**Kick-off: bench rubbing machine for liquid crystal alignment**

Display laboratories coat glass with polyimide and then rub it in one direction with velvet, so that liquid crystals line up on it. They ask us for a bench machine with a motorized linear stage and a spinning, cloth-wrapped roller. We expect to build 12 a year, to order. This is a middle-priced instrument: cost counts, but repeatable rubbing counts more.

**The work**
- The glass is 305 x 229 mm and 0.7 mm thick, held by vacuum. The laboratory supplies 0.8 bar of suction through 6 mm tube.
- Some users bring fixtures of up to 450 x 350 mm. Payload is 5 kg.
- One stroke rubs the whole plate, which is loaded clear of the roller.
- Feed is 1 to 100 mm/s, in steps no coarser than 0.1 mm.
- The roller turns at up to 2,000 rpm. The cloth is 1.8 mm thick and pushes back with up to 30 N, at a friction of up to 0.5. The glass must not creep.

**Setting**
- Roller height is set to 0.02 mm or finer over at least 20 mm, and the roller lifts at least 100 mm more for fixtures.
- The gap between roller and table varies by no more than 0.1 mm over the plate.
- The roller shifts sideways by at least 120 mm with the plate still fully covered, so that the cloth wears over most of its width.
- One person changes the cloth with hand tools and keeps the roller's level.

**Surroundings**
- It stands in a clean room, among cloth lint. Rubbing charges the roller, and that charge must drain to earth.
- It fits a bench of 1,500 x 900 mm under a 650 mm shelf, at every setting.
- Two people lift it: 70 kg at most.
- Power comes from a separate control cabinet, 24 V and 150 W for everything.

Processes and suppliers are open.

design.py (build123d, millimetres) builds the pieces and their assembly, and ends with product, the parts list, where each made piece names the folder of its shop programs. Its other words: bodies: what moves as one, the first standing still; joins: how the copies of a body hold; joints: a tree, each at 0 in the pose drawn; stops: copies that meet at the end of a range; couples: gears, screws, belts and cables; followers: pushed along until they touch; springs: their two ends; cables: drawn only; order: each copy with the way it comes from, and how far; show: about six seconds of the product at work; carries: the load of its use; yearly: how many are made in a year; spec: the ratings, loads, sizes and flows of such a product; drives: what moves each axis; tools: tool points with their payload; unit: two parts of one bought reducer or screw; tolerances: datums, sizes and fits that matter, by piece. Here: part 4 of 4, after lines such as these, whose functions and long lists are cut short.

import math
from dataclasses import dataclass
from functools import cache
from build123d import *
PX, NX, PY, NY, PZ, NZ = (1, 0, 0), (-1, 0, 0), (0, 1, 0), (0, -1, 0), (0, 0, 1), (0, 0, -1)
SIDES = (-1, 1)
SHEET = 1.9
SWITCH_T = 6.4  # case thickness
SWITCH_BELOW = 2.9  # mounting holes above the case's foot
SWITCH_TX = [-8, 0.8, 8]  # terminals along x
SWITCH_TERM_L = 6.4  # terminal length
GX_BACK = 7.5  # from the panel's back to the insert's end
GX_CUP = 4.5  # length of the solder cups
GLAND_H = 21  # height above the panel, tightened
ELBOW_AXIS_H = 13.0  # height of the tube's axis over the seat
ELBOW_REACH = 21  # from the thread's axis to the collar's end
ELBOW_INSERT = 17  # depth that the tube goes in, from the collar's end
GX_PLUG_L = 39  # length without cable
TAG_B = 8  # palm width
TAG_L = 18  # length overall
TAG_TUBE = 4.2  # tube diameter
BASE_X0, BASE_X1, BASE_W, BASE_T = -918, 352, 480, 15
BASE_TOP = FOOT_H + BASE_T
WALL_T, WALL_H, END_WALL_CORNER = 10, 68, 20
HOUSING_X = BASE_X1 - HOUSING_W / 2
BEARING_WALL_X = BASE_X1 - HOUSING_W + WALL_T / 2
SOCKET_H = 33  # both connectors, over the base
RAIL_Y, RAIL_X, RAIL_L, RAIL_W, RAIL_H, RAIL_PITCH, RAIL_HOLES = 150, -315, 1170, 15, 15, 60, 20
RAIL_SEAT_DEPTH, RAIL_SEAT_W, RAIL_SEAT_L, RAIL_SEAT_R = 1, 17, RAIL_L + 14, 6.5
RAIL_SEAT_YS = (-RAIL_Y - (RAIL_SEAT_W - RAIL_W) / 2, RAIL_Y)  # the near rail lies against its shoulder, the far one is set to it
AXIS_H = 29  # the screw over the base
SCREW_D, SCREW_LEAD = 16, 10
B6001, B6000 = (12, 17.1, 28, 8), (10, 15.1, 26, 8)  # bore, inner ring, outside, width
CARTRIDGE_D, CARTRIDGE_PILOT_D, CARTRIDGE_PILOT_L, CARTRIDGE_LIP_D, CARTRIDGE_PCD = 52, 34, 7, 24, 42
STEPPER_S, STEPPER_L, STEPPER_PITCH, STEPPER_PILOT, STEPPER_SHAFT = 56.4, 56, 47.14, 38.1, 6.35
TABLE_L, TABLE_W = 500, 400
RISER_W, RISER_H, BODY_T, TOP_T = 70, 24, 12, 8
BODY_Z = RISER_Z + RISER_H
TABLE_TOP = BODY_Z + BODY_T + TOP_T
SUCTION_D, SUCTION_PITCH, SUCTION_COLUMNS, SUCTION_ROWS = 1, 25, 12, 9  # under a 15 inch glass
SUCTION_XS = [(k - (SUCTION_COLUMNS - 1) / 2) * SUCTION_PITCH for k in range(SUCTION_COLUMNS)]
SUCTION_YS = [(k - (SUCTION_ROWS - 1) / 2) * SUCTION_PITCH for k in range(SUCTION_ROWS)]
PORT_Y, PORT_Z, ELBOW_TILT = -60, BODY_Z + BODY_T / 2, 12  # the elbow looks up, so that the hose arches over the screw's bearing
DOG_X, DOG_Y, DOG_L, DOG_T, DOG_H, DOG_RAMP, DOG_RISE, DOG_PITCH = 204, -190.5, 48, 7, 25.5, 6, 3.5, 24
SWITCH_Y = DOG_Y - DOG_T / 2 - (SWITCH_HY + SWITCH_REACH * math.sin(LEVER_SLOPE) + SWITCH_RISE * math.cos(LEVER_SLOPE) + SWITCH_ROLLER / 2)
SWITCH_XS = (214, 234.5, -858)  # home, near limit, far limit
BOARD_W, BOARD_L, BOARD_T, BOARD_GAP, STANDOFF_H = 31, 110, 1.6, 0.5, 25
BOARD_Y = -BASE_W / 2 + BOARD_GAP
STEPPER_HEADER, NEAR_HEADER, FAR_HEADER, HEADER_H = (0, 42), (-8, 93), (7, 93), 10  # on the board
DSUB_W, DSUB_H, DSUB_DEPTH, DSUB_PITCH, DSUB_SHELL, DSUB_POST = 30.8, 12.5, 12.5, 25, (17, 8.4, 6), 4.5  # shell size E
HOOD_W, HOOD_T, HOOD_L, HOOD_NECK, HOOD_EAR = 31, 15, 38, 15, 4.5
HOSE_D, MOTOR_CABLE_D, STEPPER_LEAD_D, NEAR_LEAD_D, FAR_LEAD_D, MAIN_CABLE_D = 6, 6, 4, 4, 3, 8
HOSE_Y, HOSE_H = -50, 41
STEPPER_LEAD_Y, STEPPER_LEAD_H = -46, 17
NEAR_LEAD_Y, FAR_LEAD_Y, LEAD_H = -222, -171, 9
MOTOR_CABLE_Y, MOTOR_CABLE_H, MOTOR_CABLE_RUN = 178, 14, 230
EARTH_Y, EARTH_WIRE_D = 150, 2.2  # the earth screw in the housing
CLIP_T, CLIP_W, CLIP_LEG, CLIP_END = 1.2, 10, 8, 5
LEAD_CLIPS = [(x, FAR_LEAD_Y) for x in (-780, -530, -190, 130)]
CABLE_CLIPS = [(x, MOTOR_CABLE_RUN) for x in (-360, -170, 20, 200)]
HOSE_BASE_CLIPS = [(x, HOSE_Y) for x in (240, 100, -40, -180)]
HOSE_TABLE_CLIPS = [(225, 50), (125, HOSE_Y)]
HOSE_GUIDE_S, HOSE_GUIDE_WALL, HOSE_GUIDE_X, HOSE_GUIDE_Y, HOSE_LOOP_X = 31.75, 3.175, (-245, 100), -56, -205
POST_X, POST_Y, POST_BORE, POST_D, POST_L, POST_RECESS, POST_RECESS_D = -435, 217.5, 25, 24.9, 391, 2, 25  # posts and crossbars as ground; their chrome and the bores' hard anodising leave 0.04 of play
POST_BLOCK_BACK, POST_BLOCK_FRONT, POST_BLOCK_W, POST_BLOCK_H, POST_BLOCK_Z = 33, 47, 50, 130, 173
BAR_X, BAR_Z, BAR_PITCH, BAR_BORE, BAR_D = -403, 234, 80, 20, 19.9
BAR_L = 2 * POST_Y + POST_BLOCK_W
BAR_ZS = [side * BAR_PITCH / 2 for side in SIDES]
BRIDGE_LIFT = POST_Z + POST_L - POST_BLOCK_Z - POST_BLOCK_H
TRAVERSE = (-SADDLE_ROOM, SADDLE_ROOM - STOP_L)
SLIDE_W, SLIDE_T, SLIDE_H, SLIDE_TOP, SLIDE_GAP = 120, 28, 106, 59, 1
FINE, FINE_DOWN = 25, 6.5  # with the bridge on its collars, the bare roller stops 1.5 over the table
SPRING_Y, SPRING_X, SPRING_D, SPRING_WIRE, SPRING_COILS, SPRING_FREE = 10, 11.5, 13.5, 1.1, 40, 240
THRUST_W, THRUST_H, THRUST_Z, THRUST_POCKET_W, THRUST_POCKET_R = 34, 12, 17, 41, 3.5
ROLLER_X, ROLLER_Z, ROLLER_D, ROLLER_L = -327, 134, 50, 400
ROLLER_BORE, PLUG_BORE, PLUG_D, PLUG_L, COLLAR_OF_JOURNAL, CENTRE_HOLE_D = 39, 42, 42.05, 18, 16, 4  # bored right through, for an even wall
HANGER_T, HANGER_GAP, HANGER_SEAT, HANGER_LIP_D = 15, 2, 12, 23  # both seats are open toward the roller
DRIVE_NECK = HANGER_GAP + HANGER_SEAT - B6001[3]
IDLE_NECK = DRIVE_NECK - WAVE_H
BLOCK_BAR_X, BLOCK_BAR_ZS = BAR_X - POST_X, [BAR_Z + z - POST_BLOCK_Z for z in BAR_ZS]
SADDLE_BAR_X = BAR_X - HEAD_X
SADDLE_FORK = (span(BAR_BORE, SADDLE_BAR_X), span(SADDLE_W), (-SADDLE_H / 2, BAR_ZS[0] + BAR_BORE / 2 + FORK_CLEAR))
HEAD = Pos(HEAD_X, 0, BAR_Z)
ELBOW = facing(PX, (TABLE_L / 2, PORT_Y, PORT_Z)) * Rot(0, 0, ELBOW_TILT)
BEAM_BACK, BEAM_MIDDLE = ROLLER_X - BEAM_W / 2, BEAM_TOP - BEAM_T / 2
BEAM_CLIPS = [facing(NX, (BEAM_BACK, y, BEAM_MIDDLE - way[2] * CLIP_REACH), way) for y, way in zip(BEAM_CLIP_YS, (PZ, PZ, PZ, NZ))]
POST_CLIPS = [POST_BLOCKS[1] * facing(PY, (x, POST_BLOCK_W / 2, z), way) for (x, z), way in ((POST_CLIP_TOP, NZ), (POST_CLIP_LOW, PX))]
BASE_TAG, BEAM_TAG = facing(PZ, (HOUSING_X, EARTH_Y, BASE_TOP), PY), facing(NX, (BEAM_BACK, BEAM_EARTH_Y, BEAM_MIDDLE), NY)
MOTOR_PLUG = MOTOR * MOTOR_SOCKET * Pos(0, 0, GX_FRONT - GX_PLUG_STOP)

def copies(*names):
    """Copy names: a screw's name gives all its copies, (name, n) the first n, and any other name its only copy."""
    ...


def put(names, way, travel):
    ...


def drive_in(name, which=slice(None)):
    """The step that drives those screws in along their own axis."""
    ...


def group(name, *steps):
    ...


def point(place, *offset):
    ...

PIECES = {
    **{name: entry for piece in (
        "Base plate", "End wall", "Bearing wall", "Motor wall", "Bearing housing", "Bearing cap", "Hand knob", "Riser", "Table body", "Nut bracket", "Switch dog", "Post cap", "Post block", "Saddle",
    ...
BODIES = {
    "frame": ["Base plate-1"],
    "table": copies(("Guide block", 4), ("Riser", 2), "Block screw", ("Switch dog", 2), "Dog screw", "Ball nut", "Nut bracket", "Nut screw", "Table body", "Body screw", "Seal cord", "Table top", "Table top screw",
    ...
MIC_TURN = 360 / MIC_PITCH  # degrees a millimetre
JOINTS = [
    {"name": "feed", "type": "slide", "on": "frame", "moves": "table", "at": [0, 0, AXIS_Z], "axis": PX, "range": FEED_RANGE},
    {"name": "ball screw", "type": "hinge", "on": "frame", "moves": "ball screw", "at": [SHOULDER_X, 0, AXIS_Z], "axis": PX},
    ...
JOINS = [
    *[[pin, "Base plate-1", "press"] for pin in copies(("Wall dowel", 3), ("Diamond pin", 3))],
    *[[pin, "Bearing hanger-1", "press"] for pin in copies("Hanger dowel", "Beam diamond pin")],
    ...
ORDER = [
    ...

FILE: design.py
    put(copies("Hose gland", "Hose gland seal", "Hose gland nut"), PX, 15),
    put("Feed coupling-1", PX, 40),
    put(["Stepper caps-1", "Stepper stator-1", "Stepper shaft-1"], PX, 30),
    drive_in("Stepper screw"),
    put("Hand knob-1", PX, 20),
    drive_in("Feed set screw, thread lock"),
    group("board", {"put": ["Junction board-1"]}, put("D-sub socket-1", PZ, 15)),
    put("@board", PZ, 50),
    drive_in("Board screw"),
    put("Near end plate-1", NY, 15),
    drive_in("End plate screw", slice(4)),
    put(copies(("Jack post", 2)), NY, 15),
    group("far end plate", {"put": ["Far end plate-1"]}, put(copies("Roller socket", "Roller socket insert", "Roller socket pins"), NY, 15), put("Roller socket nut-1", PY, 15)),
    put("@far end plate", PY, 20),
    drive_in("End plate screw", slice(4, 8)),
    group("near riser", {"put": ["Riser-1"]}, put(copies(("Switch dog", 2)), NZ, 10), drive_in("Dog screw")),
    put("@near riser", PZ, 60),
    put("Riser-2", PZ, 50),
    drive_in("Block screw"),
    group("table body", {"put": ["Table body-1"]}, put(copies("Elbow stud", "Vacuum elbow", "Elbow collar"), PX, 15), put(copies(("Hose clip", 2)), NZ, 10), drive_in("Hose clip screw"),
          put("Hose guide-1", NZ, 10), drive_in("Hose guide screw")),
    put("@table body", PZ, 40),
    drive_in("Body screw"),
    put("Seal cord-1", PZ, 10),
    put("Table top-1", PZ, 20),
    drive_in("Table top screw"),
    put(copies(("Post", 2)), PZ, 20),
    drive_in("Post screw"),
    put(copies(("Safety collar", 2)), PZ, 270),
    drive_in("Collar screw"),
    group("slide plate", {"put": ["Slide plate-1"]}, put("Thrust block-1", NX, 20), drive_in("Thrust block screw")),
    group("bridge",
          {"put": ["Slide base-1"]},
          put(["Inner guide rail-1", "Outer guide rail-1"], PX, 20),
          put(["Inner guide rail-2", "Outer guide rail-2"], PX, 20),
          drive_in("Inner guide screw"),
          put("@slide plate", PX, 30),
          drive_in("Outer guide screw"),
          drive_in("Preload screw, thread lock"),
          put("Anvil pin-1", PZ, 40),
          put("Micrometer holder-1", PZ, 10),
          drive_in("Holder screw"),
          put(copies("Micrometer frame", "Micrometer housing", "Micrometer display", "Micrometer spindle"), PZ, 40),
          drive_in("Stem clamp screw"),
          put(copies(("Lift spring", 2)), NZ, 80),
          put("Spring seat-1", NZ, 30),
          drive_in("Seat screw"),
          put("Saddle-1", NX, 10),
          drive_in("Saddle screw"),
          put("Traverse stop-1", PY, 20),
          put(copies(("Crossbar", 2)), PY, 290),
          put("Traverse lock-1", PZ, 40),
          put("Post block-1", NY, 60),
          put("Post block-2", PY, 60),
          drive_in("Bar set screw", slice(2)),
          drive_in("Bar set screw", slice(2, 4))),
    put("@bridge", PZ, 260),
    drive_in("Clamp screw"),
    put(copies(("Post cap", 2)), PZ, 10),
    drive_in("Post cap screw"),
    group("roller",
          {"put": ["Roller tube-1"]},
          put("Drive journal-1", NY, 25),
          put("Idle journal-1", PY, 25),
          put(["Roller bearing inner ring-1", "Roller bearing outer ring-1"], NY, 40),
          put(["Roller bearing inner ring-2", "Roller bearing outer ring-2"], PY, 15)),
    group("idle hanger", {"put": ["Idle hanger-1"]}, put("Wave washer-1", NY, 20)),
    group("roller unit",
          {"put": ["Bearing hanger-1"]},
          put(["Hanger dowel-1", "Beam diamond pin-1"], PZ, 15),
          put("Roller beam-1", PZ, 15),
          drive_in("Hanger screw"),
          put(["Hanger dowel-2", "Beam diamond pin-2"], PY, 15),
          put(["Motor plate dowel-1", "Beam diamond pin-3"], NY, 15),
          {"put": ["@roller"], "path": [[0, 45, 0], [0, 0, -60]]},
          put("@idle hanger", PY, 20),
          drive_in("Idle hanger screw"),
          put("Roller coupling-1", NY, 60),
          put("Motor plate-1", NY, 15),
          drive_in("Motor plate screw"),
          put(copies("Roller motor", "Roller motor cover", "Roller motor shaft"), NY, 40),
          drive_in("Roller motor screw"),
          drive_in("Roller set screw, thread lock"),
          put(copies("Motor plug", "Motor plug ring"), PY, 15),
          put([*copies(("Beam clip", len(BEAM_CLIPS))), "Earth tag-2"], NX, 10),
          drive_in("Beam clip screw"),
          drive_in("Earth screw", slice(1, 2)),
          put("Angle bracket-1", PZ, 10),
          drive_in("Beam screw")),
    put("@roller unit", PX, 60),
    drive_in("Bracket screw"),
    put(copies(("Post clip", 2)), PY, 10),
    drive_in("Post clip screw"),
    put("Housing cover-1", PZ, 10),
    drive_in("Cover screw"),
    put("D-sub plug-1", NY, 15),
    drive_in("Plug screw"),
]


def route(body, *points):
    """Points of a cable on one body, each a place and a heading."""
    return [[body, [round(v, 1) for v in at], list(way)] for at, way in points]


def lying(x, y, d):
    """Where a cable lies in a clip on the base."""
    return (x, y, BASE_TOP + CLIP_T + d / 2)


def down_to(header, d):
    """The way of a lead round the board's end and down into its header."""
    x, y, top, r = HOUSING_X + header[0], BOARD_Y + header[1], BASE_TOP + STANDOFF_H + BOARD_T + HEADER_H, 4 * d
    return [((x, y + r, top + r), NY), ((x, y, top), NZ)]


def core(x, lane, *start):
    """A core from the end of a lead's sheath, past the other terminals in its own lane, to the terminal at x."""
    side = math.copysign(1, start[-1][0][0] - x)
    past = [((x + side * 6, TAB_Y - 4 - lane * CORE_D, TAB_Z), (-side, 0, 0))] * (lane > 0 or len(start) == 1)
    turn = [((start[-1][0][0] - 8, TAB_Y - 4 - lane * CORE_D, TAB_Z), NX)] * (lane > 0 and len(start) > 1)
    end = ((x, TAB_Y + 1, TAB_Z), PY if past else NX)
    return {"d": CORE_D, "finish": "black plastic", "through": route("frame", *start, *turn, *past, end)}


BOARD_END = BOARD_Y + BOARD_L
LEAD_Z, HOSE_Z, SOCKET_Z, UNDER_TABLE = BASE_TOP + LEAD_H, BASE_TOP + HOSE_H, BASE_TOP + SOCKET_H, BODY_Z - CLIP_T - HOSE_D / 2
WALL_OUT, WALL_IN = BEARING_WALL_X - WALL_T / 2, BEARING_WALL_X + WALL_T / 2
TAB_Y, TAB_Z = SWITCH_Y - SWITCH_BELOW - SWITCH_TERM_L, BASE_TOP + SWITCH_T / 2
CORE_D, NEAR_SHEATH, FAR_SHEATH = 1.1, (254, -204, LEAD_Z), (SWITCH_XS[2] - 22, TAB_Y - 4, TAB_Z)  # where the switch leads are stripped
HOOD_END = -BASE_W / 2 - SHEET - DSUB_POST - HOOD_L
BEHIND_POST = POST_Y + POST_BORE / 2 + MOTOR_CABLE_D  # where the roller cable's lower loop lands
ON_BEAM, ON_BLOCK = ([point(place, 0, 0, CLIP_T + MOTOR_CABLE_D / 2) for place in clips] for clips in (BEAM_CLIPS, POST_CLIPS))
PLUG_END, SOCKET_CUPS = point(MOTOR_PLUG, 0, 0, GX_PLUG_L), (HOUSING_X, BASE_W / 2 - GX_BACK - GX_CUP, SOCKET_Z)
BASE_TAG_END, BEAM_TAG_END = (point(tag, TAG_L - TAG_B / 2, 0, TAG_TUBE / 2) for tag in (BASE_TAG, BEAM_TAG))
LOOP_LOW, LOOP_HIGH = BASE_TOP + CLIP_T + HOSE_D / 2, UNDER_TABLE - HOSE_GUIDE_WALL
LOOP_R = (LOOP_HIGH - LOOP_LOW) / 2
INTO_ELBOW = (0, -1, -round(math.tan(math.radians(ELBOW_TILT)), 2))
NEAR_X, FAR_X = HOUSING_X + NEAR_HEADER[0], HOUSING_X + FAR_HEADER[0]

# Rails, all from the controller's 24 V 150 W supply, behind the contactor that its stop button drops:
#   stepper rail, 24 V 2.8 A a phase: microstep driver > D-sub pins 1, 2, 4, 5 > junction board > J2 > stepper lead > stepper
#   roller rail, 24 V 4.4 A, limited to 5: brushless driver > GX16 pins 1 to 3 > roller cable > motor plug > roller motor; its Hall sensors take 5 V 30 mA on pins 4 to 8;
#   when the contactor drops, its break contacts lay a star of three 1.8 ohm 5 W resistors across pins 1 to 3, in the controller, so that the motor stops the roller
#   switch rail, 24 V 20 mA: D-sub pins 6 (plus) and 9 (ground) > junction board > J3 and J4 > the two switch leads; home, near and far limit are normally closed
#   from plus to the controller's inputs on D-sub pins 7, 3 and 8, which the board pulls down: any open core, contact or plug reads as a limit
#   earth: the main cable's screen > D-sub shell > the board's ground > its four standoffs > the bare threads of the base > earth tag > the roller cable's screen >
#   the motor's case by the plug's shell, and the beam by the second tag; the roller's charge leaves by its bearings, their bare seats and the hangers' pins
# There is no brake, encoder or fan. The hose comes from the laboratory's vacuum line, which has the valve.
# The hose's bend rolls along its guide at half the table's speed, and lays the hose down straight on the base.
# The roller cable has two loops, both beyond the table's far edge: 295 long from the beam to the top of the far post block, for traverse and fine height,
# and 340 from that block to the base, for the lift. Even if it hung limp, the first would clear the table at every setting
CABLES = [
    {"d": MAIN_CABLE_D, "finish": "grey rubber", "through": route("frame", ((HOUSING_X, HOOD_END + 6, SOCKET_Z), NY), ((HOUSING_X + 2, HOOD_END - 35, SOCKET_Z - 12), (0.1, -1, -0.7)), ((HOUSING_X + 12, HOOD_END - 115, MAIN_CABLE_D / 2), NY))},
    {"d": STEPPER_LEAD_D, "finish": "black rubber", "through": route(
        "frame", ((BASE_X1 + STEPPER_L - 7, -STEPPER_S / 2, BASE_TOP + STEPPER_LEAD_H), NY), ((BASE_X1 + STEPPER_L - 25, STEPPER_LEAD_Y, BASE_TOP + STEPPER_LEAD_H), NX), ((BASE_X1 - WALL_T, STEPPER_LEAD_Y, BASE_TOP + STEPPER_LEAD_H), NX),
        ((HOUSING_X, STEPPER_LEAD_Y - 17, BASE_TOP + STEPPER_LEAD_H), NY), ((HOUSING_X, BOARD_END + 5, LEAD_Z + 44), NY), *down_to(STEPPER_HEADER, STEPPER_LEAD_D))},
    {"d": NEAR_LEAD_D, "finish": "white plastic", "through": route(
        "frame", (NEAR_SHEATH, PX), ((NEAR_SHEATH[0] + 10, *NEAR_SHEATH[1:]), PX), ((WALL_OUT - 2, NEAR_LEAD_Y, LEAD_Z), PX), ((WALL_IN + 2, NEAR_LEAD_Y, LEAD_Z), PX),
        ((HOUSING_X + 1, NEAR_LEAD_Y + 16, LEAD_Z), PY), ((HOUSING_X - 3, BOARD_END, LEAD_Z), PY), ((NEAR_X, BOARD_END + 23, LEAD_Z + 22), PZ), *down_to(NEAR_HEADER, NEAR_LEAD_D))},
    {"d": FAR_LEAD_D, "finish": "black rubber", "through": route(
        "frame", (FAR_SHEATH, NX), ((SWITCH_XS[2] - 42, DOG_Y - 5, TAB_Z), PY),
        (lying(SWITCH_XS[2] - 15, FAR_LEAD_Y, FAR_LEAD_D), PX), *[(lying(*clip, FAR_LEAD_D), PX) for clip in LEAD_CLIPS], (lying(270, FAR_LEAD_Y, FAR_LEAD_D), PX),
        ((WALL_OUT, FAR_LEAD_Y, LEAD_Z), PX), ((WALL_IN + 2, FAR_LEAD_Y, LEAD_Z), PX), ((FAR_X - 4, FAR_LEAD_Y + 16, LEAD_Z + 5), PY), ((FAR_X - 4, BOARD_END, LEAD_Z + 5), PY), ((FAR_X, BOARD_END + 19, LEAD_Z + 22), PZ), ((FAR_X, BOARD_END, LEAD_Z + 40), NY), *down_to(FAR_HEADER, FAR_LEAD_D))},
    *[core(x + tab, k, (NEAR_SHEATH, NX), ((NEAR_SHEATH[0] - 6, SWITCH_Y - 4, TAB_Z + 3), NY)) for k, (x, tab) in enumerate((x, tab) for x in SWITCH_XS[1::-1] for tab in SWITCH_TX[::-2])],
    *[core(SWITCH_XS[2] + tab, k, (FAR_SHEATH, PX)) for k, tab in enumerate(SWITCH_TX[::2])],
    {"d": MOTOR_CABLE_D, "finish": "black rubber", "through": [
        *route("roller frame", ((PLUG_END[0], PLUG_END[1] - 8, PLUG_END[2]), PY), (PLUG_END, PY), *[(at, PY) for at in ON_BEAM]),
        *route("bridge", ((POST_X + 40, POST_Y + 53, POST_BLOCK_Z - 22), (-1, 0.7, 0)), ((POST_X + 5, POST_Y + 61, POST_BLOCK_Z + 16), (0, -0.1, 1)),
               ((POST_X + 38, POST_Y + 35, ON_BLOCK[0][2] - 22), (0.1, -0.2, 1)), (ON_BLOCK[0], NX), ((ON_BLOCK[1][0], ON_BLOCK[1][1], ON_BLOCK[0][2] - 25), NZ), (ON_BLOCK[1], NZ)),
        *route("frame", ((POST_X - 88, POST_Y + 64, BASE_TOP + 55), NZ), (lying(POST_X, BEHIND_POST, MOTOR_CABLE_D), (1, -0.2, 0)), *[(lying(*clip, MOTOR_CABLE_D), PX) for clip in CABLE_CLIPS],
               ((WALL_OUT, MOTOR_CABLE_Y, BASE_TOP + MOTOR_CABLE_H), PX), ((WALL_IN + 2, MOTOR_CABLE_Y, BASE_TOP + MOTOR_CABLE_H), PX), ((HOUSING_X + 5, MOTOR_CABLE_Y + 20, SOCKET_Z - 10), (0, 1, 0.6)), (SOCKET_CUPS, (-0.2, 1, 0)))]},
    {"d": EARTH_WIRE_D, "finish": "green plastic", "through": route("frame", ((HOUSING_X + 5, SOCKET_CUPS[1] - 6, SOCKET_Z - 2), (0.5, -1, -0.5)), ((HOUSING_X + 11, MOTOR_CABLE_Y + 12, BASE_TOP + 8), (-0.2, -1, -0.4)), (BASE_TAG_END, NY), (point(BASE_TAG, TAG_L / 2, 0, TAG_TUBE / 2), NY))},
    {"d": EARTH_WIRE_D, "finish": "green plastic", "through": route(
        "roller frame", ((PLUG_END[0], PLUG_END[1] + 1, PLUG_END[2] + 3), PZ), ((BEAM_BACK - 12, PLUG_END[1] - 2, BEAM_MIDDLE - 8), (1, 0, 1)), (BEAM_TAG_END, PY), (point(BEAM_TAG, TAG_L / 2, 0, TAG_TUBE / 2), PY))},
    {"d": HOSE_D, "finish": "black plastic", "through": [
        *route("frame", ((BASE_X1 + 140, HOSE_Y, HOSE_Z - 4), (-1, 0, 0.06)), ((BASE_X1 + GLAND_H, HOSE_Y, HOSE_Z), NX), ((WALL_OUT, HOSE_Y, HOSE_Z), NX), *[(lying(*clip, HOSE_D), NX) for clip in HOSE_BASE_CLIPS]),
        *route("table", ((HOSE_LOOP_X, HOSE_Y, LOOP_LOW), NX), ((HOSE_LOOP_X - LOOP_R, HOSE_Y, LOOP_LOW + LOOP_R), PZ), ((HOSE_LOOP_X, HOSE_Y, LOOP_HIGH), PX), ((HOSE_GUIDE_X[1], HOSE_Y, LOOP_HIGH), PX),
               ((*HOSE_TABLE_CLIPS[1], UNDER_TABLE), PX), ((155, -25, UNDER_TABLE), PY), ((155, 25, UNDER_TABLE), PY), ((180, HOSE_TABLE_CLIPS[0][1], UNDER_TABLE), PX), ((TABLE_L / 2 - 3, HOSE_TABLE_CLIPS[0][1], UNDER_TABLE), PX),
               ((TABLE_L / 2 + 18, 32, PORT_Z - 2), (0.1, -1, 0.6)), ((TABLE_L / 2 + 16, 0, PORT_Z + 8), NY),
               (point(ELBOW, ELBOW_REACH, 0, ELBOW_AXIS_H), INTO_ELBOW), (point(ELBOW, ELBOW_REACH - ELBOW_INSERT, 0, ELBOW_AXIS_H), INTO_ELBOW))]},
]

BEARING_SEAT = [0, 0.011]  # a light press in a 12 mm inner ring
LEVEL = 0.03  # each way, on every face between the rails and the glass
TOLERANCES = {
    "End wall": {"general": "ISO 2768-mK", "features": [{"at": [0, 0, AXIS_H], "d": B6000[2], "size": "H7", "position": 0.05}]},
    "Bearing wall": {"general": "ISO 2768-mK", "features": [{"at": [0, 0, AXIS_H], "d": CARTRIDGE_PILOT_D, "size": "H7", "position": 0.05}]},
    "Bearing housing": {"general": "ISO 2768-mK", "features": [{"at": [0, 0, B6001[3]], "d": B6001[2], "size": "H7", "ra": 0.8}]},
    **{name: {"general": "ISO 2768-mK", "features": [{"at": [0, HANGER_T / 2, 0], "d": B6001[2], "size": "H7", "position": 0.05}]} for name in ("Bearing hanger", "Idle hanger")},
    "Base plate": {"general": "ISO 2768-mK", "datums": [[0, 0, 0]], "features": [{"at": [0, y, -RAIL_SEAT_DEPTH], "place": LEVEL} for y in RAIL_SEAT_YS]},
    **{name: {"general": "ISO 2768-mK", "datums": [[0, y, 0]], "features": [{"at": [0, y, top], "place": LEVEL}]} for name, y, top in (("Riser", 0, RISER_H), ("Table body", RAIL_Y, BODY_T), ("Table top", RAIL_Y, TOP_T))},
    "Roller tube": {"general": "ISO 2768-mK", "features": [*[{"at": [0, 0, side * (ROLLER_L - PLUG_L) / 2], "d": PLUG_BORE, "size": "JS7"} for side in SIDES], {"at": [0, 0, 0], "d": ROLLER_D, "size": "h7", "position": 0.02}]},
    **{name: {"general": "ISO 2768-mK", "features": [{"at": [0, 0, -PLUG_L / 2], "d": PLUG_D, "size": "js6"}, {"at": [0, 0, round(neck + B6001[3] / 2)], "d": B6001[0], "size": BEARING_SEAT, "position": 0.02}]}
       for name, neck in (("Drive journal", DRIVE_NECK), ("Idle journal", IDLE_NECK))},
    "Post": {"general": "ISO 2768-mK", "features": [{"at": [0, 0, POST_L / 2], "d": POST_D, "size": "h6"}]},
    "Crossbar": {"general": "ISO 2768-mK", "features": [{"at": [0, 0, BAR_L / 2], "d": BAR_D, "size": "h6"}]},
    "Post block": {"general": "ISO 2768-mK", "features": [{"at": [0, 0, POST_BLOCK_H / 2], "d": POST_BORE, "size": "H7"},
                                                          *[{"at": [BLOCK_BAR_X, 10, z], "d": BAR_BORE, "size": "H7", "position": 0.05} for z in BLOCK_BAR_ZS]]},
    "Saddle": {"general": "ISO 2768-mK", "datums": [[0, 0, 0]], "features": [{"at": [SADDLE_BAR_X, 0, BAR_ZS[1]], "d": BAR_BORE, "size": "H7", "position": 0.05},
                                                                             *[{"at": [x, 0, BAR_ZS[0]], "place": 0.02} for x in SADDLE_FORK[0]]]},
}

RUB = -5.8 * MIC_TURN  # presses a 1.8 cloth 0.3 onto 0.7 glass
product = {
    "name": "ST1 rubbing machine with a motorized linear stage",
    "yearly": 12,
    "pieces": PIECES,
    "bodies": BODIES,
    "joins": JOINS,
    "joints": JOINTS,
    "stops": [
        {"joint": "coarse height", "at": 0, "between": ["Post block-1", "Safety collar-1"]},
        {"joint": "coarse height", "at": BRIDGE_LIFT, "between": ["Post block-1", "Post cap-1"]},
        {"joint": "traverse", "at": TRAVERSE[0], "between": ["Saddle-1", "Post block-1"]},
        {"joint": "traverse", "at": TRAVERSE[1], "between": ["Traverse stop-1", "Post block-2"]},
    ],
    "couples": [{"follows": "ball screw", "drive": "feed", "ratio": -360 / SCREW_LEAD, "between": ["Ball screw-1", "Ball nut-1"], "unit": True}],  # the stepper turns the screw, which moves the table
    "followers": [
        {"joint": "fine height", "between": ["Anvil pin-1", "Micrometer spindle-1"], "toward": 1},
        {"joint": "home switch", "between": ["Home switch lever-1", "Switch dog-2"], "toward": -1},
        {"joint": "near limit", "between": ["Limit switch lever-1", "Switch dog-2"], "toward": -1},
        {"joint": "far limit", "between": ["Limit switch lever-2", "Switch dog-1"], "toward": -1},
    ],
    "springs": [{"copy": f"Lift spring-{k + 1}", "from": ["head", point(HEAD, SPRING_X, side * SPRING_Y, -SLIDE_H / 2)], "to": ["roller frame", point(HEAD, SPRING_X, side * SPRING_Y, THRUST_Z)]} for k, side in enumerate(SIDES)],
    "drives": [
        {"joint": "feed", "by": ["Stepper stator-1", "Stepper shaft-1"], "rated": 300, "peak": 500, "speed": 100},
        {"joint": "roller", "by": ["Roller motor-1", "Roller motor shaft-1"], "rated": 0.43, "peak": 0.48, "speed": 12000},
    ],
    "tools": [{"on": "Table top-1", "at": [0, SUCTION_PITCH / 2, TABLE_TOP], "payload_kg": 5}],  # between two grooves
    "carries": [{"on": ["Table top-1"], "newtons": 50}, {"on": ["Roller tube-1"], "newtons": 30, "way": PZ}],  # glass on a fixture, and the pile's push on the roller
    "tolerances": TOLERANCES,
    "cables": CABLES,
    "order": ORDER,
    "show": [
        {"move": {"coarse height": 60, "traverse": 40}, "seconds": 0.7},
        {"move": {"coarse height": 0, "traverse": 0}, "seconds": 0.7},
        {"move": {"micrometer": RUB}, "seconds": 0.6},
        {"move": {"feed": -620, "roller": 3600}, "seconds": 3, "steady": True},
        {"move": {"micrometer": 0}, "seconds": 0.5},
        {"move": {"feed": 0}, "seconds": 1.2},
    ],
    "spec": {
        "grams": 65000,
        "volts": 24,
        "watts": 150,  # of the controller's supply
        "work": [{"drive": "micrometer", "by": "finger", "out": "fine height", "travel": FINE, "newtons": 30}],
        "flows": [{"of": "vacuum", "bar": 0.8, "in": [SUCTION_XS[0], SUCTION_YS[0], TABLE_TOP - 1], "out": point(ELBOW, ELBOW_REACH - 1, 0, ELBOW_AXIS_H), "bore": SUCTION_D}],
    },
}
